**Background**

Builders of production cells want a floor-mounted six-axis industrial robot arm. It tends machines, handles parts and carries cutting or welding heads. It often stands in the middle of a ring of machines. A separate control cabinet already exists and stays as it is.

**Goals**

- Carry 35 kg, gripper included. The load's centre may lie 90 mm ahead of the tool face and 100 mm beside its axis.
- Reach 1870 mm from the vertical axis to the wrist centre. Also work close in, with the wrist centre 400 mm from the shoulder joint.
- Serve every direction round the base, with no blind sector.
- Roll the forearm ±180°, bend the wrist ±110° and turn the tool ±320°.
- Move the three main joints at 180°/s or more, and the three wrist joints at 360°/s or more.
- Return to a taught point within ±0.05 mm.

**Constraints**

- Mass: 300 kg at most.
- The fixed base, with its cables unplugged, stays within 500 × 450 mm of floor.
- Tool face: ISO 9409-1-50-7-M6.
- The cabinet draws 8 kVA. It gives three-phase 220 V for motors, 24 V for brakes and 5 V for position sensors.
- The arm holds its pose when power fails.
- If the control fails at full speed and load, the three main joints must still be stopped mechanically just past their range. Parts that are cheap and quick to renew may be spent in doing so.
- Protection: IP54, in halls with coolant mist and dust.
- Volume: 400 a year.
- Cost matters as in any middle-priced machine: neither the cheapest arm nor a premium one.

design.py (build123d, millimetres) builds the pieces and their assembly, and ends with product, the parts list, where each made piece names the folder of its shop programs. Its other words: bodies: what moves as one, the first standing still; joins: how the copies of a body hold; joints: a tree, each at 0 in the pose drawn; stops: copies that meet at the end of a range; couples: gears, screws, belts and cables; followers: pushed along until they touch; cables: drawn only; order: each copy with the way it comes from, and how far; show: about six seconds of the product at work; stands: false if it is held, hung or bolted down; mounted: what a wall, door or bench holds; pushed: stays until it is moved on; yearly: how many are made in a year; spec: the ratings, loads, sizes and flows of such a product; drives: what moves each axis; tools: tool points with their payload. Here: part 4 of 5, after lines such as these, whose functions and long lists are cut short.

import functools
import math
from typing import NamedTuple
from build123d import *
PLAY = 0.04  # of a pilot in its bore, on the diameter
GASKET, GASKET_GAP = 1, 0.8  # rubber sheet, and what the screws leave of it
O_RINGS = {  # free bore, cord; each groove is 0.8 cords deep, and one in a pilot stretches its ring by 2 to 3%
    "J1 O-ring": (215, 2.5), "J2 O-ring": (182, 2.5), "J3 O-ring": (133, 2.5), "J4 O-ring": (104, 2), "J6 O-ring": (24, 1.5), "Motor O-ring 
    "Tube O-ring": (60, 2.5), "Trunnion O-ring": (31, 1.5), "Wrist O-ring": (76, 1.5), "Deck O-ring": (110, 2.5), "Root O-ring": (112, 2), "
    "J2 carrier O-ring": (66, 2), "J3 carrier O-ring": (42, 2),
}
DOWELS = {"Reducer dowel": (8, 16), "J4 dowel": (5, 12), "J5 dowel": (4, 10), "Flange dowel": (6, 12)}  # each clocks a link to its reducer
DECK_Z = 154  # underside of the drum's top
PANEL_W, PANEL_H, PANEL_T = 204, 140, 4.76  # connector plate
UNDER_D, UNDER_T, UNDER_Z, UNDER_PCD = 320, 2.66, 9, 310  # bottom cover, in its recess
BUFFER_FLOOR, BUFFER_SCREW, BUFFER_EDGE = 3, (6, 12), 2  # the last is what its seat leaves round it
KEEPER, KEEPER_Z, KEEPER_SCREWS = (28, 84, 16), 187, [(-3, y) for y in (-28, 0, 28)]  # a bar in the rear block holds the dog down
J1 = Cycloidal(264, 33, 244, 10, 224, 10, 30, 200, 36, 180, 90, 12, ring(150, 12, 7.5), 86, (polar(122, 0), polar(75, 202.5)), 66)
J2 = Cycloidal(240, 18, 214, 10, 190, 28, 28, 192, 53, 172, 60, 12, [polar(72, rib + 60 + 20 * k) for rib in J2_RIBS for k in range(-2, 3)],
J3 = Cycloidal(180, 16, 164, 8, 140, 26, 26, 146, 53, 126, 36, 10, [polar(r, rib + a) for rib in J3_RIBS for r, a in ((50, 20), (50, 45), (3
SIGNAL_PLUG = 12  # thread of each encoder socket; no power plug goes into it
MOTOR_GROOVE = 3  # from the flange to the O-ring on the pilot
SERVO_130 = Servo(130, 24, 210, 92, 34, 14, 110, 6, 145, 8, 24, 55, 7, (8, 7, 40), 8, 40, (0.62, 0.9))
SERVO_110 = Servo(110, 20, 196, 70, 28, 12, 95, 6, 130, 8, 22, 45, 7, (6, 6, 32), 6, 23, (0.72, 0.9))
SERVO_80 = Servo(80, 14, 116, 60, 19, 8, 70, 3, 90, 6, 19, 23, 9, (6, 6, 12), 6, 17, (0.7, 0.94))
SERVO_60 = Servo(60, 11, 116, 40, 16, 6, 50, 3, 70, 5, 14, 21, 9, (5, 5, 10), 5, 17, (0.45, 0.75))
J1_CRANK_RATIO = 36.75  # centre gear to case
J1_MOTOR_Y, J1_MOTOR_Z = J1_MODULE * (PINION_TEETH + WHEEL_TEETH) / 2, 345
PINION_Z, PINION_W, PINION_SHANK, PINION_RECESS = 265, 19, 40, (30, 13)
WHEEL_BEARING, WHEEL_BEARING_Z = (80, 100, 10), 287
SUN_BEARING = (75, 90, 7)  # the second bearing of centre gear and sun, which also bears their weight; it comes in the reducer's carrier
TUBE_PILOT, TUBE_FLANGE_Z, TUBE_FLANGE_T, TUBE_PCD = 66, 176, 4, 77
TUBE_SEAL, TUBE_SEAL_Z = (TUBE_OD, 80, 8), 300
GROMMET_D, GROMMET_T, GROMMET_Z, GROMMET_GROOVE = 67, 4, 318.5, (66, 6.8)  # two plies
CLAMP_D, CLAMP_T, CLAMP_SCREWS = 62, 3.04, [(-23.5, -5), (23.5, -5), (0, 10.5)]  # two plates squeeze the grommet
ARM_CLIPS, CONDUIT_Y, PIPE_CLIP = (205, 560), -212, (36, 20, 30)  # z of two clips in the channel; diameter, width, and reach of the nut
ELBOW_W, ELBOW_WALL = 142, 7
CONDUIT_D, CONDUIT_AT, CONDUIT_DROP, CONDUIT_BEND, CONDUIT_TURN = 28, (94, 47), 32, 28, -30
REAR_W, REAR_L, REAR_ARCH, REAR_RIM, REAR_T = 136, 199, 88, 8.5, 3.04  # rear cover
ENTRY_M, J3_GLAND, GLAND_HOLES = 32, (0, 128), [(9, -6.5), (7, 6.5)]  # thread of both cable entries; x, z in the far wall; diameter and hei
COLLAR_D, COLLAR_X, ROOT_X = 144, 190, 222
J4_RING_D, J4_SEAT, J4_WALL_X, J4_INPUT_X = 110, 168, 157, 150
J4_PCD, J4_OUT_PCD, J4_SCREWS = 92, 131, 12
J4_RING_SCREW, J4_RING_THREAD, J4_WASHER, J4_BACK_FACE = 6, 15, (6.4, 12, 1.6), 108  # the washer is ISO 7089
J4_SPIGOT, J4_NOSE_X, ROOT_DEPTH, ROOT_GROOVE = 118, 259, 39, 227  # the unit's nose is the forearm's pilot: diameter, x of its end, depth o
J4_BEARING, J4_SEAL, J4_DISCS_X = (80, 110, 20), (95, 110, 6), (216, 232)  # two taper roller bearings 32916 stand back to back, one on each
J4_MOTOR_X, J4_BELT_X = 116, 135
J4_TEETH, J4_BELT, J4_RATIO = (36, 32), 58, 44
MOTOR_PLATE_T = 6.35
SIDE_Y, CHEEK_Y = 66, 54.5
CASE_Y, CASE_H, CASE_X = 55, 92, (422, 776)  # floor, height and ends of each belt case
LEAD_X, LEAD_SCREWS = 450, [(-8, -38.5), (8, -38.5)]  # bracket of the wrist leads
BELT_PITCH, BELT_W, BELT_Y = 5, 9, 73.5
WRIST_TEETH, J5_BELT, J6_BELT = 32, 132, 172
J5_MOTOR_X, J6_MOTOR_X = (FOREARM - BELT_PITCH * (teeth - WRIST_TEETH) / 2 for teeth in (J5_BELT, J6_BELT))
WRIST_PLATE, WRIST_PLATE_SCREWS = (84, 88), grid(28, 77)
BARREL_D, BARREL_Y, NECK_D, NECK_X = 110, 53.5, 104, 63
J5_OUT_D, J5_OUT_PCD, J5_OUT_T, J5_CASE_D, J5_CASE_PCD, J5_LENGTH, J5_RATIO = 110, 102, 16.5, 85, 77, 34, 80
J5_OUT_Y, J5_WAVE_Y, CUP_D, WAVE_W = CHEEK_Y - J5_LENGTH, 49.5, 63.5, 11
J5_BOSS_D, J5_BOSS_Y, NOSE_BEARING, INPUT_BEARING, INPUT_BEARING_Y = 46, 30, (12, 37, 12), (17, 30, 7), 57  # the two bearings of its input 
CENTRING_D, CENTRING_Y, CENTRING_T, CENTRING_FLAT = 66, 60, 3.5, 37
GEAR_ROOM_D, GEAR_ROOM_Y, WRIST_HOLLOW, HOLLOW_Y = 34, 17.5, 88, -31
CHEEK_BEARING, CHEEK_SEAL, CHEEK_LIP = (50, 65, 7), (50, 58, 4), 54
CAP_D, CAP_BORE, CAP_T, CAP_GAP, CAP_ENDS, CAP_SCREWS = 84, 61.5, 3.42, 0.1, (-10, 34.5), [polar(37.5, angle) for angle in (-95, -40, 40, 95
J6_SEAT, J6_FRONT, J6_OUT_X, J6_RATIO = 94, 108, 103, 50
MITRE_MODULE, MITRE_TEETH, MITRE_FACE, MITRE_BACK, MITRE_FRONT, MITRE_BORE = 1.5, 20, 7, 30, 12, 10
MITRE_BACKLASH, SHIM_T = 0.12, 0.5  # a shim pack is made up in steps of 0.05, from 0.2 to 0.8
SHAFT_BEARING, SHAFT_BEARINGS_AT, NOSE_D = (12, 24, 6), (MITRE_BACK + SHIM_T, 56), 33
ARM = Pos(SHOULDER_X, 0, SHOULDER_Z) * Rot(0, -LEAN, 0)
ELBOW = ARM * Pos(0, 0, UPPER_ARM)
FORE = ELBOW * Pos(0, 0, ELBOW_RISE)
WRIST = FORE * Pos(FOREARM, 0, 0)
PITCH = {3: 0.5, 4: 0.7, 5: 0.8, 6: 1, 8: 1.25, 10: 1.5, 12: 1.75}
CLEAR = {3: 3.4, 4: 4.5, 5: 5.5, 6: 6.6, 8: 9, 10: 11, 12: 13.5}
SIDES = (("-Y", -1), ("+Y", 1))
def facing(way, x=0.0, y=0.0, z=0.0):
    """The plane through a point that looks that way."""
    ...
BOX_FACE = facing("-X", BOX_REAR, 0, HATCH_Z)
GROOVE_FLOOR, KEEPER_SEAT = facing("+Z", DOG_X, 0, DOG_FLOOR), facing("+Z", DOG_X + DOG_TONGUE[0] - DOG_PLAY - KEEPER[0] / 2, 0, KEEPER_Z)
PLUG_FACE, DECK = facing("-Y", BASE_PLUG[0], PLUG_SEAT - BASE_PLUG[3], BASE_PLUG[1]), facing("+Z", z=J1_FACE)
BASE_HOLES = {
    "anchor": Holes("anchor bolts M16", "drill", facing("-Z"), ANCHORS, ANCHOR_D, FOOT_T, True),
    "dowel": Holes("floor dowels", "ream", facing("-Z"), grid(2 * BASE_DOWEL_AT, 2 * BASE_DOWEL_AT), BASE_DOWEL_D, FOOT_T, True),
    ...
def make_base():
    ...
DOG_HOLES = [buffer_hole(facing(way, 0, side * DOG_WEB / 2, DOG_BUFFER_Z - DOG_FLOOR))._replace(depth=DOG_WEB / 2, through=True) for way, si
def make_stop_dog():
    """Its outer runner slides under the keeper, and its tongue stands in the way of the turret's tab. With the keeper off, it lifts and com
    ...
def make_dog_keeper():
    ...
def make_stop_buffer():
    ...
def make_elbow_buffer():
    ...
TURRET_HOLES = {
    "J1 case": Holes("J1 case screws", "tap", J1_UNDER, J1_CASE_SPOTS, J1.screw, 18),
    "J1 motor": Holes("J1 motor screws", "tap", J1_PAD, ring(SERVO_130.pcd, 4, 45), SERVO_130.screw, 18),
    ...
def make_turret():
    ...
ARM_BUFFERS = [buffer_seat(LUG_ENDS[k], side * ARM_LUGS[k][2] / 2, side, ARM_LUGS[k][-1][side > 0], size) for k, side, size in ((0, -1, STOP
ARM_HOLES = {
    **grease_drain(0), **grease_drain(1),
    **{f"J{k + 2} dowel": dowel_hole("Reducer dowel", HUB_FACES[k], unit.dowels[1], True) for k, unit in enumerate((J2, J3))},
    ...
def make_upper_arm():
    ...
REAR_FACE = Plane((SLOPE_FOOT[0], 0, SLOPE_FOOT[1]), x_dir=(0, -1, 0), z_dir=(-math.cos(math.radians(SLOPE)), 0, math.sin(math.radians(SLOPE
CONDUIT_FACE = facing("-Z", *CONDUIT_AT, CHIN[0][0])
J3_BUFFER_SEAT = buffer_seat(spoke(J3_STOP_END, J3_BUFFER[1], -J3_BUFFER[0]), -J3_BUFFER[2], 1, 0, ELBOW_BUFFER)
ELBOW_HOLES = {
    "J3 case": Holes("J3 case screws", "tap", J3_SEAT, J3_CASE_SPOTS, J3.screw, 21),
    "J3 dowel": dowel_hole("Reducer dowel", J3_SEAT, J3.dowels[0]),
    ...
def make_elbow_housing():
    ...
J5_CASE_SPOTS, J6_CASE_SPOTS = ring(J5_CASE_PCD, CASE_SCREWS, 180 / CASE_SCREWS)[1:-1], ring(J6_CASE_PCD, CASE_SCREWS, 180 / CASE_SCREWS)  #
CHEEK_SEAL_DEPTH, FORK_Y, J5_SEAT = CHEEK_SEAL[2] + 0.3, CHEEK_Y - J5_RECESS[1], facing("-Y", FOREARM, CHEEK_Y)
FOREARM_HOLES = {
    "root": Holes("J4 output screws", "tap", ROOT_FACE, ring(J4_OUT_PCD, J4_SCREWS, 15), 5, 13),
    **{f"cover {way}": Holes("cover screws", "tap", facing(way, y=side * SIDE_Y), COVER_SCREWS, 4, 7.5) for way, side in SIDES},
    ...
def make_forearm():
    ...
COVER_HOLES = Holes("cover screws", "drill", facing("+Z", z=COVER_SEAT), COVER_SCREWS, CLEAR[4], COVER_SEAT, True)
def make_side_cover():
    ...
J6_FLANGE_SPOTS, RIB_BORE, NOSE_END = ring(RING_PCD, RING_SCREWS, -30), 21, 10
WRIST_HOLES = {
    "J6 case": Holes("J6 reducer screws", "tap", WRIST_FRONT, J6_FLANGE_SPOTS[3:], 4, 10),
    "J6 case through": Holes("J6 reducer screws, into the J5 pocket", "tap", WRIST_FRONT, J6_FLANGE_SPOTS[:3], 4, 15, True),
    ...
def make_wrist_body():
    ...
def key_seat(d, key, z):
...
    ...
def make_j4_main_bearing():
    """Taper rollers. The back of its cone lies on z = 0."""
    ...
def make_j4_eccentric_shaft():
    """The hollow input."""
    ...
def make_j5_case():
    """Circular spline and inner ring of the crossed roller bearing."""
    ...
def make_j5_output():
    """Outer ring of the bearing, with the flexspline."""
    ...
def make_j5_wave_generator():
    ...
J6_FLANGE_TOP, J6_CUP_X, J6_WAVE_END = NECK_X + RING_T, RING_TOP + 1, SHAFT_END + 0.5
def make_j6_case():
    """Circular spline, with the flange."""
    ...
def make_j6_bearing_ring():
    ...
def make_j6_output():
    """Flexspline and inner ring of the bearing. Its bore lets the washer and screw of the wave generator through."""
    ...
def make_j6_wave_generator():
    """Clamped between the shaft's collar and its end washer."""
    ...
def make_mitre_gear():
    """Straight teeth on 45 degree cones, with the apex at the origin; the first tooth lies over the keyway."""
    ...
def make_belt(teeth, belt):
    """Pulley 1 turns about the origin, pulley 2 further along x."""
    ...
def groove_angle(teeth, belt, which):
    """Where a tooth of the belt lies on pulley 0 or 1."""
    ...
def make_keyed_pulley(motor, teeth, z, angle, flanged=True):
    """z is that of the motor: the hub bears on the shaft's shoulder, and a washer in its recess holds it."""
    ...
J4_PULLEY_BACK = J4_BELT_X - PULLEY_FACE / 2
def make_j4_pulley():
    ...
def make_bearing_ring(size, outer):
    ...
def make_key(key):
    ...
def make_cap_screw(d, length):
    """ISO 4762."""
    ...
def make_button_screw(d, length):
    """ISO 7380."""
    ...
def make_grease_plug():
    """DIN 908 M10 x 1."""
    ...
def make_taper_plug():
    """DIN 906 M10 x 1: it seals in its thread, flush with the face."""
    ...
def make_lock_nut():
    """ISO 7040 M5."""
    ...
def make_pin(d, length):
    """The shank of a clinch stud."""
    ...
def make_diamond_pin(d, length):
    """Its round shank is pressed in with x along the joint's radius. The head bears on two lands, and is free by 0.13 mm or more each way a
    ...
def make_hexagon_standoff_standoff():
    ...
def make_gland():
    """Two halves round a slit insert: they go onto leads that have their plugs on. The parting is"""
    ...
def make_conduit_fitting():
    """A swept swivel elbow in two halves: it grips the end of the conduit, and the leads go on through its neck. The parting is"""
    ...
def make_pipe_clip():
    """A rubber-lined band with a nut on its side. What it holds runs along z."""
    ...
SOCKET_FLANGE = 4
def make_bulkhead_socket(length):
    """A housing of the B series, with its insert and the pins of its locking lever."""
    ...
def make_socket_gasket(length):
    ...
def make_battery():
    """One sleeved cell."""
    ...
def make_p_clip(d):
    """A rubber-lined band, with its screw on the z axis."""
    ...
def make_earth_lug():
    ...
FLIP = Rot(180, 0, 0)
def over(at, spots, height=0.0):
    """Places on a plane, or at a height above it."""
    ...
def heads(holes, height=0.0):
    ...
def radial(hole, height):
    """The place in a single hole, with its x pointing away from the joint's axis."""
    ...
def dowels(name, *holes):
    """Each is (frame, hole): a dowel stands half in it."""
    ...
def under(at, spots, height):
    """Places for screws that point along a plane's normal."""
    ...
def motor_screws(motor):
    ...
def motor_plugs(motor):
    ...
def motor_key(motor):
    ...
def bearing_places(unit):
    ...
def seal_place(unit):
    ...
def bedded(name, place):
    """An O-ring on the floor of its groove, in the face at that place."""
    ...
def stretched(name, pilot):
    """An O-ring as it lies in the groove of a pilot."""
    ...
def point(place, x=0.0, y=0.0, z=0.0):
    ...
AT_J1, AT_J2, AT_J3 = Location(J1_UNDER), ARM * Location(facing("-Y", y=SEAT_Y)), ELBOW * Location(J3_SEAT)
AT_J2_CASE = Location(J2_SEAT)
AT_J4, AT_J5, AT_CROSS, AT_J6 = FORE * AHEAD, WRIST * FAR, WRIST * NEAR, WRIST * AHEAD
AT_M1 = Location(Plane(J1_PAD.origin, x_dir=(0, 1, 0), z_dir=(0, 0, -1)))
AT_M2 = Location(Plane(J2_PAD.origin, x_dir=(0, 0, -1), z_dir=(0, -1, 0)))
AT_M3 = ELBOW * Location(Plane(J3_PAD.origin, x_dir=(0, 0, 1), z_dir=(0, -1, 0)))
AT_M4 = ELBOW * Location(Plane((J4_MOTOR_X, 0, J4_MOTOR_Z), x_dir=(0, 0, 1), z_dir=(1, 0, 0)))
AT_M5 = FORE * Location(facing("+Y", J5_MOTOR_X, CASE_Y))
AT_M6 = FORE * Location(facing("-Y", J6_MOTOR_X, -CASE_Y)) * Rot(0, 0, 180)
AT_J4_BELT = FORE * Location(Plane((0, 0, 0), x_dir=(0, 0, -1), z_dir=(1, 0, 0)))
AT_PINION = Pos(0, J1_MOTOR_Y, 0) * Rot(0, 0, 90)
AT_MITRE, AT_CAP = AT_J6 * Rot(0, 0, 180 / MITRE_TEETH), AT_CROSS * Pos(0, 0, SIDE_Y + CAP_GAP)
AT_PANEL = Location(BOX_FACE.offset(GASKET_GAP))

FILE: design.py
AT_REAR = ELBOW * Location(REAR_FACE)
AT_SIDES = [FORE * Location(facing(w, y=side * SIDE_Y)) for w, side in SIDES]

AT_BRACKET = Location(facing("-Z", z=DECK_Z))
AT_LEAD_BRACKET = FORE * Location(Plane((LEAD_X, CASE_Y + BRACKET_T, 0), x_dir=(0, 0, -1), z_dir=(0, -1, 0)))
AT_CLIP = AT_BRACKET * Location(Plane((HARNESS_BRACKET.face - BRACKET_T, *HARNESS_BRACKET.clip), x_dir=(0, 0, -1), z_dir=(-1, 0, 0)))
AT_LEAD_CLIP = AT_LEAD_BRACKET * Location(Plane((LEAD_BRACKET.face, *LEAD_BRACKET.clip), x_dir=(0, 0, -1), z_dir=(1, 0, 0)))
AT_ARM_CLIPS = [ARM * Pos(0, CONDUIT_Y, z) * Rot(0, 0, 90) for z in ARM_CLIPS]
AT_DOG, AT_CLAMP = Location(GROOVE_FLOOR), Pos(0, 0, GROMMET_Z + GROMMET_GROOVE[1] / 2)
AT_BUFFERS = [*(AT_DOG * Location(hole.at) for hole in DOG_HOLES), *(ARM * Location(at) for at in ARM_BUFFERS), ELBOW * Location(J3_BUFFER_SEAT)]  # two for each of J1, J2 and J3
AT_SOCKETS = [AT_PANEL * Pos(*at, PANEL_T) for at, length in SOCKETS]
AT_BOARD = AT_PANEL * Pos(*BOARD_AT, -HEXAGON_STANDOFF_L) * FLIP
AT_BATTERY_CLIP = AT_PANEL * Pos(*BATTERY_AT, 0) * FLIP
AT_BATTERY = AT_BATTERY_CLIP * Pos(-clip_size(BUNDLE_D)[0], 0, clip_size(BUNDLE_D)[1]) * Rot(90, 0, 0)
AT_EARTHS = [AT_PANEL * Pos(*EARTH_AT, 0) * FLIP * Rot(0, 0, 90), heads(BASE_HOLES["earth"])[0] * Rot(0, 0, -70)]
AT_NUTS = [AT_EARTHS[0] * Pos(0, 0, 1), AT_BATTERY_CLIP * Pos(0, 0, 2 * CLIP_BAND), *(at * Pos(0, 0, -BRACKET_T) * FLIP for at in (AT_CLIP, AT_LEAD_CLIP))]
AT_PORTS = [*heads(TURRET_HOLES["J1 grease outlet"]), *heads(TURRET_HOLES["J2 grease"]), *(ARM * Location(ARM_HOLES[f"{joint} grease outlet"].at) for joint in ("J2", "J3")),
            ELBOW * Location(ELBOW_HOLES["J3 grease inlet"].at), WRIST * Location(WRIST_HOLES["grease"].at)]
AT_FITTING = ELBOW * Location(CONDUIT_FACE) * Rot(0, 0, -CONDUIT_TURN)
AT_MOTORS = [(AT_M1, SERVO_130), (AT_M2, SERVO_130), (AT_M3, SERVO_110), (AT_M4, SERVO_80), (AT_M5, SERVO_60), (AT_M6, SERVO_60)]
AT_SHAFTS, AT_WRIST_MOTORS = [AT_CROSS, AT_MITRE], [AT_M5, AT_M6]
AT_SHAFT_BEARINGS = [at * Pos(0, 0, z) for at in AT_SHAFTS for z in SHAFT_BEARINGS_AT]
AT_HUBS = [AT_M5, AT_M6, *(at * Pos(0, 0, CASE_Y) for at in (AT_J5, AT_CROSS, AT_MITRE))]  # four pulleys, and the wave generator of J6
SHIM = Pos(0, 0, (GASKET_GAP - GASKET) / 2)  # gaskets, O-rings and the grommet are squeezed by 15 to 20%, and drawn free
WRIST_PAIR = (WRIST_TEETH, WRIST_TEETH)
SCREWS = {  # diameter, length, count; class 12.9, set with medium threadlocker, as are the shaft end screws; on or in aluminium they get the torque of class 8.8
    "J1 carrier screw": (12, 50, 12), "J1 case screw": (10, 35, 16), "Tube screw": (4, 12, 4), "Centre gear screw": (6, 18, 6), "Motor screw 130": (8, 30, 8), "Pinion screw": (8, 30, 1),
    "J2 case screw": (10, 35, 16), "J2 carrier screw": (12, 45, 15), "J2 gear screw": (8, 20, 1), "J3 case screw": (8, 35, 16), "J3 carrier screw": (10, 45, 15), "Motor screw 110": (8, 25, 4), "J3 gear screw": (6, 16, 1),
    "J4 ring screw": (J4_RING_SCREW, 25, 12), "J4 output screw": (5, 25, 12), "Sleeve screw": (3, 10, 4), "J4 pulley screw": (3, 30, 6), "Motor screw 80": (6, 14, 4), "J4 plate screw": (5, 16, 4), "Rear cover screw": (4, 10, 8),
    "Motor screw 60": (5, 12, 8), "Wrist plate screw": (4, 14, 8), "Cover screw": (4, 12, 22), "J5 case screw": (4, 16, 14), "J5 output screw": (4, 25, 10), "J5 shaft screw": (3, 10, 4), "Trunnion screw": (3, 18, 8),
    "Wrist ring screw": (3, 10, 4), "J6 case screw": (4, 18, 12), "J6 bearing screw": (3, 20, 16), "Flange screw": (5, 12, 8), "Plate screw": (5, 14, 8), "Bottom screw": (4, 10, 8), "Socket screw": (4, 10, 8), "Board screw": (3, 5, 4),
    "Earth screw": (5, 10, 1), "Bracket screw": (6, 12, 2), "Lead bracket screw": (4, 10, 2), "Clip screw": (5, 12, 2), "Arm clip screw": (8, 35, 2), "Keeper screw": (10, 35, 3),
}
SHIMS = {"Gear shim": (MITRE_BORE, 16), "Spacer shim": (SHAFT_BEARING[0], 18)}  # DIN 988: one sets the mesh of a mitre gear, the other the float of its bearings
WASHERS = {"Pinion washer": (8, 28, 3), "J4 pulley washer": (6, 22, 2), "Pulley washer": (5, 18, 2), "Gear washer": (4, 12, 2.5)}  # screw, diameter, thickness


def screws(name, frame, places):
    return [frame * place * make_cap_screw(*SCREWS[name][:2]) for place in places]


def make_washer(screw, od, t):
    return hoop(CLEAR[screw], od, 0, t)


def make_shim(bore, od):
    return hoop(bore + 0.06, od, 0, SHIM_T)


if __name__ == "__main__":
    here = Location()
    side_cover, side_gasket, bevel_shaft, spacer, wrist_plate = make_side_cover(), make_side_gasket(), make_bevel_shaft(), make_bearing_spacer(), make_wrist_motor_plate()
    big = [make(SERVO_130) for make in (make_servo_stator, make_servo_rotor, make_servo_brake, make_servo_encoder)]
    small = [make(SERVO_60) for make in (make_servo_stator, make_servo_rotor, make_servo_brake, make_servo_encoder)]
    mitre, (power, signal) = make_mitre_gear(), (length for at, length in SOCKETS)
    pulley, plain_pulley = (make_keyed_pulley(SERVO_60, WRIST_TEETH, BELT_Y - CASE_Y, 180 / WRIST_TEETH, flanged) for flanged in (True, False))
    inner_ring, outer_ring = make_bearing_ring(SHAFT_BEARING, False), make_bearing_ring(SHAFT_BEARING, True)
    assembly = Compound(children=[
        make_base(),  # Base-1
        AT_DOG * make_stop_dog(),  # Stop dog-1
        *[at * make_stop_buffer() for at in AT_BUFFERS[:2]],  # Dog buffer
        Location(KEEPER_SEAT) * make_dog_keeper(),  # Dog keeper-1
        *screws("Keeper screw", here, heads(BASE_HOLES["keeper"], KEEPER[2])),  # Keeper screw
        *dowels("Reducer dowel", (here, BASE_HOLES["J1 dowel"]), (here, TURRET_HOLES["J1 dowel"]), (here, TURRET_HOLES["J2 dowel"]), (ARM, ARM_HOLES["J2 dowel"]), (ARM, ARM_HOLES["J3 dowel"]), (ELBOW, ELBOW_HOLES["J3 dowel"])),  # Reducer dowel
        Location(PLUG_FACE) * hoop(10.2, 14, 0, 1),  # Plug sealing ring-1
        Location(PLUG_FACE) * Pos(0, 0, 1) * make_grease_plug(),  # Grease plug-1
        *[at * make_taper_plug() for at in AT_PORTS],  # Taper plug
        Location(BASE_HOLES["under"].at) * SHIM * make_bottom_gasket(),  # Bottom gasket-1
        Location(BASE_HOLES["under"].at) * Pos(0, 0, GASKET_GAP) * make_bottom_cover(),  # Bottom cover-1
        *screws("Bottom screw", here, heads(BASE_HOLES["under"], GASKET_GAP + UNDER_T)),  # Bottom screw
        Location(BOX_FACE) * SHIM * make_connector_gasket(),  # Connector gasket-1
        AT_PANEL * make_connector_plate(),  # Connector plate-1
        *screws("Plate screw", here, heads(BASE_HOLES["panel"], GASKET_GAP + PANEL_T)),  # Plate screw
        AT_SOCKETS[0] * SHIM * make_socket_gasket(power),  # Power socket gasket-1
        AT_SOCKETS[1] * SHIM * make_socket_gasket(signal),  # Socket gasket-1
        AT_SOCKETS[0] * Pos(0, 0, GASKET_GAP) * make_bulkhead_socket(power),  # Power socket-1
        AT_SOCKETS[1] * Pos(0, 0, GASKET_GAP) * make_bulkhead_socket(signal),  # Signal socket-1
        *[AT_PANEL * place * hoop(4.2, 8, 0, 1) for place in heads(PANEL_HOLES["sockets"], GASKET_GAP + SOCKET_FLANGE)],  # Socket sealing ring
        *screws("Socket screw", AT_PANEL, heads(PANEL_HOLES["sockets"], GASKET_GAP + SOCKET_FLANGE + 1)),  # Socket screw
        *[AT_PANEL * place * FLIP * make_pin(3, BOARD_STUD_L) for place in heads(PANEL_HOLES["board"])],  # Board stud
        *[AT_PANEL * place * FLIP * make_hexagon_standoff_standoff() for place in heads(PANEL_HOLES["board"], -PANEL_T)],  # Standoff
        *[AT_PANEL * place * FLIP * make_pin(5, STUD_L) for place in heads(PANEL_HOLES["studs"])],  # Stud
        AT_BOARD * make_battery_board(),  # Battery board-1
        *screws("Board screw", AT_BOARD, over(Plane.XY, BOARD_HOLES, BOARD_SIZE[2])),  # Board screw
        AT_BATTERY * make_battery(),  # Battery-1
        *[at * make_earth_lug() for at in AT_EARTHS],  # Earth lug
        *screws("Earth screw", here, heads(BASE_HOLES["earth"], 1)),  # Earth screw
        AT_BRACKET * make_harness_bracket(),  # Harness bracket-1
        *screws("Bracket screw", here, heads(BASE_HOLES["bracket"], BRACKET_T)),  # Bracket screw
        AT_CLIP * make_p_clip(HARNESS_D),  # Harness clip-1
        *[at * make_p_clip(BUNDLE_D) for at in (AT_BATTERY_CLIP, AT_LEAD_CLIP)],  # Small clip
        *screws("Clip screw", here, [at * Pos(0, 0, 2 * CLIP_BAND) for at in (AT_CLIP, AT_LEAD_CLIP)]),  # Clip screw
        *[at * make_lock_nut() for at in AT_NUTS],  # Lock nut
        bedded("Deck O-ring", Location(DECK)),  # Deck O-ring-1
        make_cable_tube(),  # Cable tube-1
        Pos(0, 0, TUBE_GROOVE) * stretched("Tube O-ring", TUBE_PILOT),  # Tube O-ring-1
        *screws("Tube screw", here, heads(TUBE_HOLES)),  # Tube screw
        AT_J1 * make_cycloidal_case(J1),  # J1 reducer case-1
        AT_J1 * make_cycloidal_carrier(J1),  # J1 reducer carrier-1
        AT_J1 * make_cycloidal_gears(J1),  # J1 cycloid set-1
        *[AT_J1 * place * make_main_bearing(J1) for place in bearing_places(J1)],  # J1 main bearing
        AT_J1 * seal_place(J1) * make_shaft_seal(inside(J1).hub - 0.1, inside(J1).race, 8),  # J1 lip seal-1
        AT_J1 * make_j1_input_gear(),  # J1 input gear-1
        AT_J1 * Pos(0, 0, SUN_SHOULDER) * make_bearing_ring(SUN_BEARING, False),  # J1 sun bearing inner-1
        AT_J1 * Pos(0, 0, SUN_SHOULDER) * make_bearing_ring(SUN_BEARING, True),  # J1 sun bearing outer-1
        AT_J1 * Pos(0, 0, -5) * stretched("J1 O-ring", J1.pilot),  # J1 O-ring-1
        *screws("J1 carrier screw", here, heads(BASE_HOLES["carrier"])),  # J1 carrier screw
        *screws("J1 case screw", here, heads(TURRET_HOLES["J1 case"], J1.flange - J1.screw - 1)),  # J1 case screw
        make_j1_centre_gear(),  # J1 centre gear-1
        *screws("Centre gear screw", here, heads(WHEEL_HOLES)),  # Centre gear screw
        Pos(0, 0, WHEEL_BEARING_Z) * make_bearing_ring(WHEEL_BEARING, False),  # Centre gear bearing inner-1
        Pos(0, 0, WHEEL_BEARING_Z) * make_bearing_ring(WHEEL_BEARING, True),  # Centre gear bearing outer-1
        make_turret(),  # Turret-1
        Pos(0, 0, TUBE_SEAL_Z + TUBE_SEAL[2]) * FLIP * make_shaft_seal(*TUBE_SEAL),  # Tube seal-1
        *[Pos(0, 0, GROMMET_Z) * Rot(0, angle, 0) * Pos(0, 0, -GROMMET_T) * make_harness_grommet() for angle in (0, 180)],  # Harness grommet
        AT_CLAMP * Pos(0, 0, -GROMMET_GROOVE[1] - CLAMP_T) * make_nut_plate(),  # Nut plate-1
        AT_CLAMP * make_clamp_plate(),  # Clamp plate-1
        *[AT_CLAMP * place * make_button_screw(4, 16) for place in heads(NUT_PLATE_TAPS)],  # Clamp screw
        *[at * big[0] for at in (AT_M1, AT_M2)],  # Stator 130
        *[at * big[1] for at in (AT_M1, AT_M2)],  # Rotor 130
        *[at * big[2] for at in (AT_M1, AT_M2)],  # Brake 130
        *[at * big[3] for at in (AT_M1, AT_M2)],  # Encoder 130
        *[at * Pos(0, 0, MOTOR_GROOVE) * stretched("Motor O-ring 130", SERVO_130.pilot) for at in (AT_M1, AT_M2)],  # Motor O-ring 130
        *[at * motor_key(SERVO_130) * make_key(SERVO_130.key) for at in (AT_M1, AT_M2)],  # Key 8x40
        *[s for at in (AT_M1, AT_M2) for s in screws("Motor screw 130", at, motor_screws(SERVO_130))],  # Motor screw 130
        AT_PINION * make_j1_pinion(),  # J1 pinion-1
        AT_M1 * Pos(0, 0, J1_MOTOR_Z - PINION_Z - PINION_RECESS[1]) * make_washer(*WASHERS["Pinion washer"]),  # Pinion washer-1
        *screws("Pinion screw", AT_M1, [Pos(0, 0, J1_MOTOR_Z - PINION_Z - PINION_RECESS[1] + WASHERS["Pinion washer"][2])]),  # Pinion screw
        AT_J2_CASE * make_cycloidal_case(J2),  # J2 reducer case-1
        AT_J2 * make_cycloidal_carrier(J2, "J2 carrier O-ring"),  # J2 reducer carrier-1
        bedded("J2 carrier O-ring", AT_J2 * Pos(0, 0, J2.face)),  # J2 carrier O-ring-1
        AT_J2 * make_cycloidal_gears(J2),  # J2 cycloid set-1
        *[AT_J2 * place * make_main_bearing(J2) for place in bearing_places(J2)],  # J2 main bearing
        AT_J2 * seal_place(J2) * make_shaft_seal(inside(J2).hub - 0.1, inside(J2).race, 8),  # J2 lip seal-1
        AT_M2 * make_input_gear(J2, SERVO_130),  # J2 input gear-1
        *screws("J2 gear screw", AT_M2, [Pos(0, 0, SERVO_130.shaft_l + 5.5)]),  # J2 gear screw
        AT_J2 * Pos(0, 0, -5) * stretched("J2 O-ring", J2.pilot),  # J2 O-ring-1
        *screws("J2 case screw", here, heads(TURRET_HOLES["J2 case"], J2.flange)),  # J2 case screw
        ARM * make_upper_arm(),  # Upper arm-1
        *[at * make_stop_buffer() for at in AT_BUFFERS[2:4]],  # Stop buffer
        *[at * make_elbow_buffer() for at in AT_BUFFERS[4:]],  # Elbow buffer
        *[at * Pos(0, 0, BUFFER_FLOOR) * make_button_screw(*BUFFER_SCREW) for at in AT_BUFFERS],  # Buffer screw
        *[at * make_pipe_clip() for at in AT_ARM_CLIPS],  # Conduit clip
        *screws("Arm clip screw", ARM, heads(ARM_HOLES["clips"])),  # Arm clip screw
        *screws("J2 carrier screw", ARM, heads(ARM_HOLES["J2"])),  # J2 carrier screw
        *screws("J3 carrier screw", ARM, heads(ARM_HOLES["J3"])),  # J3 carrier screw
        AT_J3 * make_cycloidal_case(J3),  # J3 reducer case-1
        AT_J3 * make_cycloidal_carrier(J3, "J3 carrier O-ring"),  # J3 reducer carrier-1
        bedded("J3 carrier O-ring", AT_J3 * Pos(0, 0, J3.face)),  # J3 carrier O-ring-1
        AT_J3 * make_cycloidal_gears(J3),  # J3 cycloid set-1
        *[AT_J3 * place * make_main_bearing(J3) for place in bearing_places(J3)],  # J3 main bearing
        AT_J3 * seal_place(J3) * make_shaft_seal(inside(J3).hub - 0.1, inside(J3).race, 8),  # J3 lip seal-1
        AT_M3 * make_input_gear(J3, SERVO_110),  # J3 input gear-1
        *screws("J3 gear screw", AT_M3, [Pos(0, 0, SERVO_110.shaft_l + 5.5)]),  # J3 gear screw
        AT_J3 * Pos(0, 0, -5) * stretched("J3 O-ring", J3.pilot),  # J3 O-ring-1
        *screws("J3 case screw", ELBOW, heads(ELBOW_HOLES["J3 case"], J3.flange)),  # J3 case screw
        ELBOW * make_elbow_housing(),  # Elbow housing-1
        AT_M3 * make_servo_stator(SERVO_110),  # Stator 110-1
        AT_M3 * make_servo_rotor(SERVO_110),  # Rotor 110-1
        AT_M3 * make_servo_brake(SERVO_110),  # Brake 110-1
        AT_M3 * make_servo_encoder(SERVO_110),  # Encoder 110-1
        AT_M3 * Pos(0, 0, MOTOR_GROOVE) * stretched("Motor O-ring 110", SERVO_110.pilot),  # Motor O-ring 110-1
        AT_M3 * motor_key(SERVO_110) * make_key(SERVO_110.key),  # Key 6x32-1
        *screws("Motor screw 110", AT_M3, motor_screws(SERVO_110)),  # Motor screw 110
        *[at * motor_plugs(motor)[0] * make_plug(motor.plug) for at, motor in AT_MOTORS[:2]],  # Large plug
        AT_M3 * motor_plugs(SERVO_110)[0] * make_plug(SERVO_110.plug),  # J3 plug-1
        *[at * motor_plugs(motor)[0] * make_plug(motor.plug) for at, motor in AT_MOTORS[3:]],  # Wrist plug
        *[at * motor_plugs(motor)[1] * make_plug(SIGNAL_PLUG) for at, motor in AT_MOTORS],  # Small plug
        AT_FITTING * make_conduit_fitting(),  # Conduit fitting-1
        ELBOW * Location(ELBOW_HOLES["gland"].at) * make_gland(),  # Cable gland-1
        AT_REAR * SHIM * make_rear_gasket(),  # Rear gasket-1
        AT_REAR * Pos(0, 0, GASKET_GAP) * make_rear_cover(),  # Rear cover-1
        *screws("Rear cover screw", ELBOW, heads(ELBOW_HOLES["rear"], GASKET_GAP + REAR_T)),  # Rear cover screw
        AT_M4 * make_servo_stator(SERVO_80),  # Stator 80-1
        AT_M4 * make_servo_rotor(SERVO_80),  # Rotor 80-1
        AT_M4 * make_servo_brake(SERVO_80),  # Brake 80-1
        AT_M4 * make_servo_encoder(SERVO_80),  # Encoder 80-1
        AT_M4 * make_j4_motor_plate(),  # J4 motor plate-1
        *screws("Motor screw 80", AT_M4, motor_screws(SERVO_80)),  # Motor screw 80
        *screws("J4 plate screw", ELBOW, heads(ELBOW_HOLES["J4 plate"], MOTOR_PLATE_T)),  # J4 plate screw
        AT_M4 * motor_key(SERVO_80) * make_key(SERVO_80.key),  # Key 6x12-1
        AT_M4 * make_keyed_pulley(SERVO_80, J4_TEETH[1], J4_BELT_X - J4_MOTOR_X, groove_angle(J4_TEETH, J4_BELT, 1) + 180),  # J4 motor pulley-1
        AT_M4 * Pos(0, 0, SERVO_80.shaft_l + 0.5) * make_washer(*WASHERS["J4 pulley washer"]),  # J4 pulley washer-1
        AT_M4 * Pos(0, 0, SERVO_80.shaft_l + 0.5 + WASHERS["J4 pulley washer"][2]) * make_button_screw(6, 12),  # J4 end screw-1
        AT_J4_BELT * Pos(0, 0, J4_BELT_X) * make_belt(J4_TEETH, J4_BELT),  # J4 belt-1
        AT_J4_BELT * make_j4_pulley(),  # J4 pulley-1
        *screws("J4 pulley screw", AT_J4_BELT, under(Plane.XY, J4_INPUT_SPOTS, J4_PULLEY_BACK)),  # J4 pulley screw
        AT_J4 * make_j4_ring(),  # J4 reducer ring-1
        AT_J4 * make_j4_output(),  # J4 reducer output-1
        AT_J4_BELT * make_j4_cycloid_set(),  # J4 cycloid set-1
        *[AT_J4 * place * make_j4_main_bearing() for place in (Pos(0, 0, J4_CONES_X[0]), Pos(0, 0, J4_CONES_X[1]) * FLIP)],  # J4 main bearing
        AT_J4 * Pos(0, 0, COLLAR_X) * make_shaft_seal(*J4_SEAL),  # J4 lip seal-1
        AT_J4_BELT * make_j4_eccentric_shaft(),  # J4 eccentric shaft-1
        AT_J4 * Pos(0, 0, J4_SEAT + 13) * stretched("J4 O-ring", J4_RING_D),  # J4 O-ring-1
        *[ELBOW * place * hoop(*J4_WASHER[:2], 0, J4_WASHER[2]) for place in heads(ELBOW_HOLES["J4 ring"])],  # J4 ring washer
        *screws("J4 ring screw", ELBOW, heads(ELBOW_HOLES["J4 ring"], J4_WASHER[2])),  # J4 ring screw
        *dowels("J4 dowel", (ELBOW, ELBOW_HOLES["J4 dowel"]), (FORE, FOREARM_HOLES["J4 dowel"])),  # J4 dowel

        *screws("J4 output screw", FORE, heads(FOREARM_HOLES["root"], ROOT_X - J4_OUT_HEADS)),  # J4 output screw
        AT_J4 * make_cable_sleeve(),  # Cable sleeve-1
        *screws("Sleeve screw", AT_J4, heads(SLEEVE_HOLES)),  # Sleeve screw
        AT_J4 * Pos(0, 0, ROOT_GROOVE) * stretched("Root O-ring", J4_SPIGOT),  # Root O-ring-1
        FORE * make_forearm(),  # Forearm-1
        AT_LEAD_BRACKET * make_lead_bracket(),  # Lead bracket-1
        *screws("Lead bracket screw", FORE, heads(FOREARM_HOLES["bracket"], BRACKET_T)),  # Lead bracket screw
        *[at * SHIM * side_gasket for at in AT_SIDES],  # Side gasket
        *[at * Pos(0, 0, GASKET_GAP) * side_cover for at in AT_SIDES],  # Side cover
        *[s for at in AT_SIDES for s in screws("Cover screw", at, heads(COVER_HOLES, GASKET_GAP))],  # Cover screw
        *[at * small[0] for at in AT_WRIST_MOTORS],  # Stator 60
        *[at * small[1] for at in AT_WRIST_MOTORS],  # Rotor 60
        *[at * small[2] for at in AT_WRIST_MOTORS],  # Brake 60
        *[at * small[3] for at in AT_WRIST_MOTORS],  # Encoder 60
        *[at * wrist_plate for at in AT_WRIST_MOTORS],  # Wrist motor plate
        *[s for at in AT_WRIST_MOTORS for s in screws("Motor screw 60", at, motor_screws(SERVO_60))],  # Motor screw 60
        *[s for at in AT_WRIST_MOTORS for s in screws("Wrist plate screw", at, over(Plane.XY, WRIST_PLATE_SCREWS, MOTOR_PLATE_T))],  # Wrist plate screw
        *[at * motor_key(SERVO_60) * make_key(SERVO_60.key) for at in AT_HUBS],  # Key 5x10
        *[at * pulley for at in AT_HUBS[:2]],  # Wrist pulley
        *[at * plain_pulley for at in AT_HUBS[2:4]],  # Driven pulley
        *[at * Pos(0, 0, SERVO_60.shaft_l + 0.5) * make_washer(*WASHERS["Pulley washer"]) for at in AT_HUBS],  # Pulley washer
        *[at * Pos(0, 0, SERVO_60.shaft_l + 0.5 + WASHERS["Pulley washer"][2]) * make_button_screw(5, 10) for at in AT_HUBS],  # Pulley screw
        FORE * Location(facing("+Y", J5_MOTOR_X, BELT_Y)) * make_belt(WRIST_PAIR, J5_BELT),  # J5 belt-1
        FORE * Location(facing("-Y", J6_MOTOR_X, -BELT_Y)) * make_belt(WRIST_PAIR, J6_BELT),  # J6 belt-1
        AT_J5 * make_j5_case(),  # J5 reducer case-1
        AT_J5 * make_j5_output(),  # J5 reducer output-1
        AT_J5 * make_j5_wave_generator(),  # J5 wave generator-1
        AT_J5 * Pos(0, 0, CENTRING_GROOVE) * stretched("J5 case O-ring", CENTRING_D),  # J5 case O-ring-1
        bedded("J5 output O-ring", AT_J5 * Pos(0, 0, J5_OUT_Y) * FLIP),  # J5 output O-ring-1
        *dowels("J5 dowel", (WRIST, WRIST_HOLES["dowel"])),  # J5 dowel
        *screws("J5 case screw", AT_J5, heads(CENTRING_HOLES[0])),  # J5 case screw
        *screws("J5 output screw", WRIST, heads(WRIST_HOLES["J5 output"], J5_OUT_T)),  # J5 output screw
        AT_J5 * Pos(0, 0, INPUT_BEARING_Y) * make_bearing_ring(INPUT_BEARING, False),  # Input bearing inner-1
        AT_J5 * Pos(0, 0, INPUT_BEARING_Y) * make_bearing_ring(INPUT_BEARING, True),  # Input bearing outer-1
        AT_J5 * Pos(0, 0, NOSE_BEARING_Y) * make_bearing_ring(NOSE_BEARING, False),  # Nose bearing inner-1
        AT_J5 * Pos(0, 0, NOSE_BEARING_Y) * make_bearing_ring(NOSE_BEARING, True),  # Nose bearing outer-1
        AT_J5 * make_centring_ring(),  # Centring ring-1
        AT_J5 * make_j5_input_shaft(),  # J5 input shaft-1
        *screws("J5 shaft screw", AT_J5, heads(HUB_HOLES[0])),  # J5 shaft screw
        WRIST * make_wrist_body(),  # Wrist body-1
        AT_CROSS * make_trunnion(),  # Trunnion-1
        AT_CROSS * Pos(0, 0, TRUNNION_GROOVE) * stretched("Trunnion O-ring", GEAR_ROOM_D),  # Trunnion O-ring-1
        *screws("Trunnion screw", AT_CROSS, heads(TRUNNION_HOLES[0])),  # Trunnion screw
        AT_CROSS * Pos(0, 0, JOURNAL_Z - CHEEK_SEAL_DEPTH + CHEEK_SEAL[2]) * FLIP * make_shaft_seal(*CHEEK_SEAL),  # Cheek seal-1
        AT_CROSS * Pos(0, 0, JOURNAL_Z) * make_bearing_ring(CHEEK_BEARING, False),  # Cheek bearing inner-1
        AT_CROSS * Pos(0, 0, JOURNAL_Z) * make_bearing_ring(CHEEK_BEARING, True),  # Cheek bearing outer-1
        AT_CAP * make_bearing_cap(),  # Bearing cap-1
        *[AT_CAP * place * make_button_screw(3, 10) for place in heads(CAP_HOLES)],  # Cap screw
        *[at * bevel_shaft for at in AT_SHAFTS],  # Bevel shaft
        *[at * Pos(0, 0, MITRE_BACK) * make_shim(*SHIMS["Gear shim"]) for at in AT_SHAFTS],  # Gear shim
        *[at * Pos(0, 0, SPACER_END) * make_shim(*SHIMS["Spacer shim"]) for at in AT_SHAFTS],  # Spacer shim
        *[at * spacer for at in AT_SHAFTS],  # Bearing spacer
        *[at * inner_ring for at in AT_SHAFT_BEARINGS],  # Shaft bearing inner
        *[at * outer_ring for at in AT_SHAFT_BEARINGS],  # Shaft bearing outer
        *[at * Location(key_seat(MITRE_BORE, MITRE_KEY, MITRE_KEY_Z)) * make_key(MITRE_KEY) for at in AT_SHAFTS],  # Key 3x10
        *[at * mitre for at in AT_SHAFTS],  # Mitre gear
        *[at * Pos(0, 0, MITRE_FRONT) * FLIP * make_washer(*WASHERS["Gear washer"]) for at in AT_SHAFTS],  # Gear washer
        *[at * Pos(0, 0, MITRE_FRONT - WASHERS["Gear washer"][2]) * FLIP * make_button_screw(4, 12) for at in AT_SHAFTS],  # Gear screw
        AT_J6 * make_wrist_ring(),  # Wrist ring-1
        bedded("Wrist O-ring", AT_J6 * Pos(0, 0, NECK_X) * FLIP),  # Wrist O-ring-1
        *screws("Wrist ring screw", AT_J6, heads(RING_HOLES)),  # Wrist ring screw
        AT_J6 * make_j6_case(),  # J6 reducer case-1
        AT_J6 * make_j6_bearing_ring(),  # J6 bearing ring-1
        bedded("J6 O-ring", AT_J6 * Pos(0, 0, J6_OUT_X)),  # J6 O-ring-1
        AT_J6 * make_j6_output(),  # J6 reducer output-1
        AT_MITRE * make_j6_wave_generator(),  # J6 wave generator-1
        *screws("J6 case screw", AT_J6, over(Plane.XY, J6_FLANGE_SPOTS, J6_FLANGE_TOP)),  # J6 case screw
        *screws("J6 bearing screw", AT_J6, over(Plane.XY, J6_CASE_SPOTS, J6_FRONT)),  # J6 bearing screw
        AT_J6 * radial(TOOL_HOLES[2], -TOOL_DOWEL_DEPTH - DOWELS["Flange dowel"][1]) * make_diamond_pin(*DOWELS["Flange dowel"]),  # Flange dowel-1
        AT_J6 * make_tool_flange(),  # Tool flange-1
        *screws("Flange screw", AT_J6, heads(TOOL_HOLES[0])),  # Flange screw
    ])


# ---- Product

WHITE, GREY, BLACK = "#f1f1f3 paint", "#9a9da8 paint", "#1c1c1e paint"
STEEL, DARK, ZINC, RUBBER = "steel", "blackened steel", "zinc steel", "black rubber"


def made(name, material, finish, like=None):
    return {name: {"folder": (like or name).lower().replace(" ", "_"), "material": material, "finish": finish}}


def bought(what, material, finish, grams, threads=()):
    return {"bought": what, "material": material, "finish": finish, "grams": grams, **({"threads": list(threads)} if threads else {})}


def servo_pieces(motor, rating, grams):
    what, size = f"AC servo motor 200 V {rating}, frame {motor.frame}, shaft {motor.shaft} x {motor.shaft_l} to order, with shaft seal, 24 V brake and absolute encoder", motor.frame
    sockets = [{"male": False, "d": d, "pitch": 1, "from": point(place), "to": point(place, z=-6)} for place, d in zip(motor_plugs(motor), (motor.plug, SIGNAL_PLUG))]
    return {f"Stator {size}": bought(what, "steel", BLACK, grams[0], sockets),
            f"Rotor {size}": bought(what, "steel", STEEL, grams[1], tapped(CENTRE, motor.end_screw, motor.shaft_l, motor.shaft_l - 2.5 * motor.end_screw)),
            f"Brake {size}": bought(what, "steel", ZINC, grams[2]), f"Encoder {size}": bought(what, "aluminium", BLACK, grams[3])}


def cycloidal_pieces(joint, unit, what, finish, grams, threads=()):
    return {f"{joint} reducer case": bought(what, "steel", finish, grams[0]), f"{joint} reducer carrier": bought(what, "steel", finish, grams[1], tapped(unit.bolts, unit.bolt, unit.face, unit.face - 19)),
            f"{joint} cycloid set": bought(what, "steel", STEEL, grams[2]), f"{joint} main bearing": bought(what, "steel", STEEL, grams[3]),
            f"{joint} lip seal": bought(what, "rubber NBR", RUBBER, grams[4]), f"{joint} input gear": bought(what, "steel", DARK, grams[5], threads)}


CENTRE = [(0, 0)]
J2_RATIO, J3_RATIO = 129, 111
J1_UNIT = f"hollow cycloidal reducer {J1_CRANK_RATIO}:1, 980 Nm"
J4_UNIT = f"hollow single-stage cycloidal reducer {J4_RATIO}:1, 200 Nm, 1160 Nm of tilt and twice that in a stop, on two taper roller bearings, greased and sealed"
J5_UNIT, J6_UNIT = (f"high-torque strain wave reducer, {kind}, greased, with sealed crossed roller bearing"
                    for kind in (f"hat type, size 25, {J5_RATIO}:1, 113 Nm mean, 178 Nm peak", f"cup type, size 25, {J6_RATIO}:1, 72 Nm mean, 127 Nm peak"))
SCREW_FINISHES = {**dict.fromkeys(("J2 case screw", "J2 carrier screw", "J3 case screw", "J3 carrier screw", "Rear cover screw", "J4 output screw", "Arm clip screw"), WHITE), **dict.fromkeys(("Cover screw", "J6 bearing screw"), ZINC), "Keeper screw": GREY}
PIECES = {
    **made("Base", "ductile iron", GREY), **made("Turret", "ductile iron", WHITE), **made("Upper arm", "ductile iron", WHITE),
    **made("Elbow housing", "aluminium A356", WHITE), **made("Forearm", "aluminium A356", WHITE), **made("Side cover", "aluminium A356", WHITE), **made("Wrist body", "aluminium A356", WHITE),
    **made("J1 centre gear", "case-hardening steel 16MnCr5", STEEL), **made("J1 pinion", "case-hardening steel 16MnCr5", STEEL), **made("Cable tube", "steel C45", DARK), **made("Cable sleeve", "acetal (POM)", "white plastic"),
    **made("Bevel shaft", "alloy steel 42CrMo4", STEEL), **made("Bearing spacer", "steel C45", STEEL), **made("Trunnion", "steel C45", "nickel"), **made("J5 input shaft", "steel C45", STEEL), **made("Centring ring", "steel C45", STEEL),
    **made("Wrist ring", "steel C45", STEEL), **made("Tool flange", "steel C45", "nickel"), **made("Stop dog", "alloy steel 42CrMo4", DARK), **made("Dog keeper", "mild steel S235", GREY), **made("Bearing cap", "mild steel S235", ZINC),
    **made("Stop buffer", "mild steel S235", WHITE), **made("Dog buffer", "mild steel S235", GREY, "Stop buffer"), **made("Elbow buffer", "mild steel S235", WHITE),
    **made("Nut plate", "mild steel S235", ZINC), **made("Clamp plate", "mild steel S235", ZINC),
    **made("Connector plate", "mild steel S235", GREY), **made("Harness bracket", "mild steel S235", ZINC), **made("J4 motor plate", "mild steel S235", ZINC), **made("Wrist motor plate", "mild steel S235", ZINC),
    **made("Rear cover", "aluminium 5052-H32", WHITE), **made("Connector gasket", "rubber NBR", RUBBER), **made("Rear gasket", "rubber NBR", "#d8d8dc rubber"), **made("Side gasket", "rubber NBR", "#d8d8dc rubber"),
    **made("Lead bracket", "mild steel S235", ZINC), **made("Bottom cover", "mild steel S235", ZINC), **made("Bottom gasket", "rubber NBR", RUBBER), **made("Harness grommet", "rubber NBR", RUBBER), **made("Battery board", "FR4", "green plastic"),
    **servo_pieces(SERVO_130, "3 kW 14.3 Nm 20 A, 43 V per 1000 rpm, 5000 rpm at most", (8300, 3900, 1500, 300)), **servo_pieces(SERVO_110, "2 kW 6.4 Nm, 5000 rpm at most", (5200, 2600, 1000, 200)),
    **servo_pieces(SERVO_80, "750 W 2.4 Nm, 6000 rpm at most", (1650, 950, 320, 80)), **servo_pieces(SERVO_60, "600 W 1.9 Nm, 6000 rpm at most", (1080, 630, 150, 40)),
    **cycloidal_pieces("J1", J1, J1_UNIT, GREY, (8200, 5300, 3000, 320, 30, 900), tapped(WHEEL_HOLES.spots, 6, J1_HUB, -J1.rear)),
    **{f"J1 sun bearing {part}": bought(J1_UNIT, "steel", STEEL, grams) for part, grams in (("inner", 35), ("outer", 50))},
    **cycloidal_pieces("J2", J2, f"cycloidal reducer {J2_RATIO}:1, 1570 Nm", WHITE, (5100, 5500, 5400, 300, 28, 330)),
    **cycloidal_pieces("J3", J3, f"cycloidal reducer {J3_RATIO}:1, 600 Nm", WHITE, (3400, 2600, 2300, 210, 20, 180)),
    "J4 reducer ring": bought(J4_UNIT, "steel", STEEL, 2550, tapped(ELBOW_HOLES["J4 ring"].spots, J4_RING_SCREW, J4_SEAT, J4_SEAT + J4_RING_THREAD)),
    "J4 reducer output": bought(J4_UNIT, "steel", WHITE, 2500, tapped(SLEEVE_HOLES.spots, 3, SLEEVE_SEAT, SLEEVE_SEAT - 8)),
    "J4 cycloid set": bought(J4_UNIT, "steel", STEEL, 530), "J4 main bearing": bought(J4_UNIT, "steel", STEEL, 550), "J4 lip seal": bought(J4_UNIT, "rubber NBR", RUBBER, 15),
    "J4 eccentric shaft": bought(J4_UNIT, "steel", STEEL, 550, tapped(J4_INPUT_SPOTS, 3, J4_INPUT_X, J4_INPUT_X + 11)),
    "J5 reducer case": bought(J5_UNIT, "steel", STEEL, 560, tapped(J5_CASE_SPOTS, 4, CHEEK_Y, CHEEK_Y - 9)),
    "J5 reducer output": bought(J5_UNIT, "steel", STEEL, 540),
    "J5 wave generator": bought(J5_UNIT, "steel", STEEL, 210, tapped(HUB_HOLES[0].spots, 3, J5_WAVE_Y, J5_WAVE_Y - 9)),
    "J6 reducer case": bought(J6_UNIT, "steel", DARK, 760, tapped(J6_CASE_SPOTS, 3, J6_SEAT, J6_SEAT - 8)), "J6 bearing ring": bought(J6_UNIT, "steel", "bright steel", 260),
    "J6 reducer output": bought(J6_UNIT, "steel", STEEL, 270, tapped(TOOL_HOLES[0].spots, 5, J6_OUT_X, J6_OUT_X - 9)),
    "J6 wave generator": bought(J6_UNIT, "steel", STEEL, 210),
    "Mitre gear": bought(f"mitre gear, module {MITRE_MODULE}, {MITRE_TEETH} teeth, hardened, bore {MITRE_BORE} with keyway", "steel", DARK, 55),
    "Wrist pulley": bought(f"timing pulley HTD 5M, {WRIST_TEETH} teeth, two flanges, bore {PULLEY_BORE} with keyway", "aluminium", "aluminium", 65),
    "Driven pulley": bought(f"timing pulley HTD 5M, {WRIST_TEETH} teeth, no flanges, bore {PULLEY_BORE} with keyway", "aluminium", "aluminium", 50),
    "J4 motor pulley": bought(f"timing pulley HTD 5M, {J4_TEETH[1]} teeth, bore {SERVO_80.shaft} with keyway", "aluminium", "aluminium", 55),
    "J4 pulley": bought(f"timing pulley HTD 5M, {J4_TEETH[0]} teeth, no flanges, hollow, for the reducer's input flange", "aluminium", "aluminium", 90),
    **{f"{joint} belt": bought(f"timing belt HTD 5M, {BELT_W} wide, {teeth * BELT_PITCH} long", "rubber CR", RUBBER, round(teeth / 6)) for joint, teeth in (("J4", J4_BELT), ("J5", J5_BELT), ("J6", J6_BELT))},
    **{f"Centre gear bearing {part}": bought("thin section bearing 80 x 100 x 10, radial, 15 kN, clearance C4", "steel", STEEL, grams) for part, grams in (("inner", 60), ("outer", 95))},
    **{f"Cheek bearing {part}": bought("thin section bearing 50 x 65 x 7, radial, 6.1 kN, sealed, clearance C4", "steel", STEEL, grams) for part, grams in (("inner", 20), ("outer", 32))},
    **{f"Shaft bearing {part}": {"bought": "BEARING 6901"} for part in ("inner", "outer")},  # the sealed kind, 2RS, which keeps the gears' grease from the belt
    **{f"Input bearing {part}": bought("ball bearing 6903-2RS, {} x {} x {}, sealed, clearance C4".format(*INPUT_BEARING), "steel", STEEL, grams) for part, grams in (("inner", 7), ("outer", 11))},
    **{f"Nose bearing {part}": bought("ball bearing 6301-2RS, {} x {} x {}, sealed, clearance C3".format(*NOSE_BEARING), "steel", STEEL, grams) for part, grams in (("inner", 24), ("outer", 36))},
    **{name: bought(f"shim ring {bore} x {od} x {SHIM_T}, steel, DIN 988", "steel", STEEL, round((od * od - bore * bore) * SHIM_T / 162, 2)) for name, (bore, od) in SHIMS.items()},
    "Tube seal": bought("rotary shaft seal {} x {} x {}, type A, nbr".format(*TUBE_SEAL), "rubber NBR", RUBBER, 22), "Cheek seal": bought("slim rotary lip seal {} x {} x {}, without spring, nbr".format(*CHEEK_SEAL), "rubber NBR", RUBBER, 6),
    **{name: {"bought": f"ORING {bore}x{cord}"} for name, (bore, cord) in O_RINGS.items()},
    **{f"Key {w}x{length}": bought(f"parallel key DIN6885 A {w} x {h} x {length}, steel C45", "steel", STEEL, round(w * h * length / 135, 1)) for w, h, length in (SERVO_130.key, SERVO_110.key, SERVO_80.key, SERVO_60.key, MITRE_KEY)},
    **{name: bought(f"shaft end washer M{screw}, {od} x {t}", "steel", DARK, round(od * od * t / 180, 1)) for name, (screw, od, t) in WASHERS.items()},
    **{name: {"bought": f"ISO4762 M{d}x{length}", "finish": SCREW_FINISHES.get(name, DARK)} for name, (d, length, count) in SCREWS.items()},
    "J4 end screw": {"bought": "ISO7380 M6x12"}, "Pulley screw": {"bought": "ISO7380 M5x10"}, "Gear screw": {"bought": "ISO7380 M4x12"}, "Lock nut": {"bought": "ISO7040 M5"},
    "Stud": {"bought": f"STUD M5x{STUD_L}"}, "Board stud": {"bought": f"STUD M3x{BOARD_STUD_L}"},
    **{name: bought(f"diamond locating pin, shank {d} p6 x {length / 2:g}, relieved head {d - PLAY:g} x {length / 2:g}, hardened steel", "steel", STEEL, round(d * d * length / 215, 1)) for name, (d, length) in DOWELS.items()},
    "Buffer screw": {"bought": "ISO7380 M{}x{}".format(*BUFFER_SCREW)}, "Cap screw": {"bought": "ISO7380 M3x10"}, "Clamp screw": {"bought": "ISO7380 M4x16"}, "J4 ring washer": {"bought": f"ISO7089 M{J4_RING_SCREW}"},  # 300 HV, captive on its screw
    "Standoff": bought("hexagon standoff M3 x 8, female-female, 5.5 across flats, brass", "brass", "brass", 1.41,
                       [thread for end in (0, HEXAGON_STANDOFF_L) for thread in tapped(CENTRE, HEXAGON_STANDOFF_M, end, HEXAGON_STANDOFF_DEPTH)]),
    "Plug sealing ring": bought("flat sealing ring DIN 7603 10 x 14 x 1, copper, for M10", "copper", "copper", 0.6),
    "Socket sealing ring": bought("flat sealing ring DIN 7603 4 x 8 x 1, copper, for M4", "copper", "copper", 0.3),
    "Socket gasket": bought("flange gasket for a size 10 B housing", "rubber NBR", RUBBER, 1.5),
    "Power socket gasket": bought("flange gasket for a size 24 B housing", "rubber NBR", RUBBER, 2.2),
    "Taper plug": bought("taper screw plug DIN906 M10x1, steel, hexagon socket 5", "steel", ZINC, 4, tapped(CENTRE, 10, 0, -8, 1, True)),
    "Grease plug": bought("screw plug DIN908 M10x1, steel, hexagon socket 5", "steel", ZINC, 7, tapped(CENTRE, 10, 0, -8, 1, True)),
    **{name: bought(f"keyed round plug M{d}, {poles}, with cord grip, IP67", "zinc", BLACK, grams, tapped(CENTRE, d, 0, -5, 1, True)) for name, d, poles, grams in (
        ("Large plug", SERVO_130.plug, "4 power poles 630 V 70 A and 4 for the brake", 260), ("J3 plug", SERVO_110.plug, "4 power poles 630 V 30 A and 4 for the brake", 70),
        ("Wrist plug", SERVO_60.plug, "4 power poles 630 V 14 A and 3 for the brake", 35), ("Small plug", SIGNAL_PLUG, "8 signal poles 30 V 2 A, shielded", 12))},
    "Cable gland": bought(f"split screwed cable entry M{ENTRY_M} x 1.5 with a two-hole insert and strain relief, IP66", "PA6", "black plastic", 22, tapped(CENTRE, ENTRY_M, 0, -ELBOW_WALL, 1.5, True)),
    "Conduit fitting": bought(f"split swivel elbow M{ENTRY_M} x 1.5 for a {CONDUIT_D} mm conduit, with strain relief, IP66", "PA6", "black plastic", 28, tapped(CENTRE, ENTRY_M, 0, -ELBOW_WALL, 1.5, True)),
    **{name: bought(f"rubber-lined steel cable clip for {d} mm, band {CLIP_W} wide, M5", "steel", ZINC, grams) for name, d, grams in (("Harness clip", HARNESS_D, 18), ("Small clip", BUNDLE_D, 9))},
    "Conduit clip": bought(f"rubber-lined steel pipe clip for {CONDUIT_D} mm, with nut M8", "steel", ZINC, 50, [{"male": False, "d": 8, "pitch": PITCH[8], "from": [PIPE_CLIP[2], 0, 0], "to": [PIPE_CLIP[0] / 2, 0, 0]}]),
    "Power socket": bought("heavy-duty socket, size 24 B, six modules: 6 poles 70 A, 3 poles 40 A, 28 poles 16 A and earth, 400 V, IP65", "aluminium", "grey paint", 380),
    "Signal socket": bought("heavy-duty socket, size 10 B, three modules of 17 poles, and shield, 160 V 10 A, IP65", "aluminium", "grey paint", 170),
    "Battery": bought("battery 3.6 V 2.6 Ah, one primary lithium cell ER14505, sleeved, with lead and plug", "steel", "#5a3fa0 plastic", 20),
    "Earth lug": bought("crimp ring terminal M5, 4 mm2, earth", "copper", "tin", 2),
}


def each(name, *numbers):
    """Copies of a piece: those numbered, or all the screws of that name."""
    return [f"{name}-{k}" for k in numbers or range(1, SCREWS[name][2] + 1)]


def span(name, first, last):
    return each(name, *range(first, last + 1))


def one(*names):
    return [f"{name}-1" for name in names]


def every(*names):
    return [copy for name in names for copy in each(name)]

def stator(size, k=1):
    return [f"{part} {size}-{k}" for part in ("Stator", "Brake", "Encoder")]


def carrier(joint):
    return [*one(f"{joint} reducer carrier", f"{joint} cycloid set"), *each(f"{joint} main bearing", 1, 2), *each(f"{joint} carrier screw")]


def case(joint):
    return [*one(f"{joint} reducer case", f"{joint} lip seal", f"{joint} O-ring"), *each(f"{joint} case screw")]


def hub_set(k):
    """What is keyed to a 14 mm shaft end, with its key, washer and screw."""
    return [f"Key 5x10-{k}", ("Wrist pulley-1", "Wrist pulley-2", "Driven pulley-1", "Driven pulley-2", "J6 wave generator-1")[k - 1], f"Pulley washer-{k}", f"Pulley screw-{k}"]


def plugs(k):
    """The power and the encoder plug of motor k."""
    return [("Large plug-1", "Large plug-2", "J3 plug-1", "Wrist plug-1", "Wrist plug-2", "Wrist plug-3")[k - 1], f"Small plug-{k}"]


def bevel_set(k):
    return [*(f"{name}-{k}" for name in ("Bevel shaft", "Bearing spacer", *SHIMS, "Key 3x10", "Mitre gear", "Gear washer", "Gear screw")), *each("Shaft bearing inner", 2 * k - 1, 2 * k)]


BODIES = {  # belts, and the gears inside a reducer, are listed with the link that carries them
    "base": ["Base-1", *carrier("J1"), "J1 sun bearing outer-1"],
    "stop dog": ["Stop dog-1", *each("Dog buffer", 1, 2), *each("Buffer screw", 1, 2)],
    "turret": [*one("Turret", "Tube seal", "Nut plate", "Clamp plate", "Centre gear bearing outer"), *each("Harness grommet", 1, 2), *span("Clamp screw", 1, 3), *each("Taper plug", 1, 2), *each("Reducer dowel", 2, 3), *case("J1"), *case("J2"),
               *stator(130, 1), *stator(130, 2), *each("Motor O-ring 130", 1, 2), *each("Motor screw 130"), *plugs(1), *plugs(2)],
    "J1 sun": [*one("J1 input gear", "J1 sun bearing inner", "J1 centre gear", "Centre gear bearing inner"), *each("Centre gear screw")],
    "J1 rotor": one("Rotor 130", "Key 8x40", "J1 pinion", "Pinion washer", "Pinion screw"),
    "J2 rotor": ["Rotor 130-2", "Key 8x40-2", *one("J2 input gear", "J2 gear screw")],
    "upper arm": [*one("Upper arm", "J2 carrier O-ring", "J3 carrier O-ring"), *carrier("J2"), *carrier("J3"), *each("Reducer dowel", 4, 5), *each("Taper plug", 3, 4), *each("Stop buffer", 1, 2), "Elbow buffer-1", *span("Buffer screw", 3, 5),
                  *each("Conduit clip", 1, 2), *each("Arm clip screw")],
    "elbow": [*one("Elbow housing", "Motor O-ring 110", "Conduit fitting", "Cable gland", "Rear gasket", "Rear cover", "J4 motor plate", "J4 belt", "J4 reducer ring", "J4 cycloid set", "J4 O-ring", "J4 dowel"), *each("J4 main bearing", 1, 2),
              *case("J3"), *stator(110), *stator(80),
              *every("Motor screw 110", "Motor screw 80", "J4 plate screw", "J4 ring screw", "Rear cover screw"), *span("J4 ring washer", 1, J4_SCREWS), *plugs(3), *plugs(4), "Reducer dowel-6", "Taper plug-5", "Elbow buffer-2", "Buffer screw-6"],
    "J3 rotor": one("Rotor 110", "Key 6x32", "J3 input gear", "J3 gear screw"),
    "J4 rotor": one("Rotor 80", "Key 6x12", "J4 motor pulley", "J4 pulley washer", "J4 end screw"),
    "J4 input": [*one("J4 eccentric shaft", "J4 pulley"), *each("J4 pulley screw")],
    "forearm": [*one("Forearm", "J4 reducer output", "J4 lip seal", "Cable sleeve", "J5 belt", "J6 belt", "J5 reducer case", "Centring ring", "Input bearing outer", "Cheek seal", "Cheek bearing outer"), *stator(60, 1), *stator(60, 2), *plugs(5), *plugs(6),
                *one("Root O-ring", "J5 case O-ring", "Lead bracket", "Bearing cap"), *span("Cap screw", 1, len(CAP_SCREWS)), *each("Lead bracket screw"), "Small clip-2", "Clip screw-2", "Lock nut-4", "J4 dowel-2",
                *(copy for name in ("Side gasket", "Side cover", "Wrist motor plate") for copy in each(name, 1, 2)), *every("J4 output screw", "Sleeve screw", "Cover screw", "Motor screw 60", "Wrist plate screw", "J5 case screw")],
    "J5 rotor": ["Rotor 60-1", *hub_set(1)],
    "J6 rotor": ["Rotor 60-2", *hub_set(2)],
    "J5 input": [*one("J5 wave generator", "J5 input shaft", "Input bearing inner", "Nose bearing inner"), *each("J5 shaft screw"), *hub_set(3)],
    "wrist": [*one("Wrist body", "J5 reducer output", "Trunnion", "Trunnion O-ring", "Cheek bearing inner", "Wrist ring", "Wrist O-ring", "J6 reducer case", "J6 bearing ring", "J5 output O-ring", "J5 dowel"),
              *span("Shaft bearing outer", 1, 4), "Nose bearing outer-1", "Taper plug-6", *every("J5 output screw", "Trunnion screw", "Wrist ring screw", "J6 case screw", "J6 bearing screw")],
    "cross shaft": [*bevel_set(1), *hub_set(4)],
    "J6 input": [*bevel_set(2), *hub_set(5)],
    "flange": [*one("Tool flange", "J6 reducer output", "J6 O-ring", "Flange dowel"), *each("Flange screw")],
}
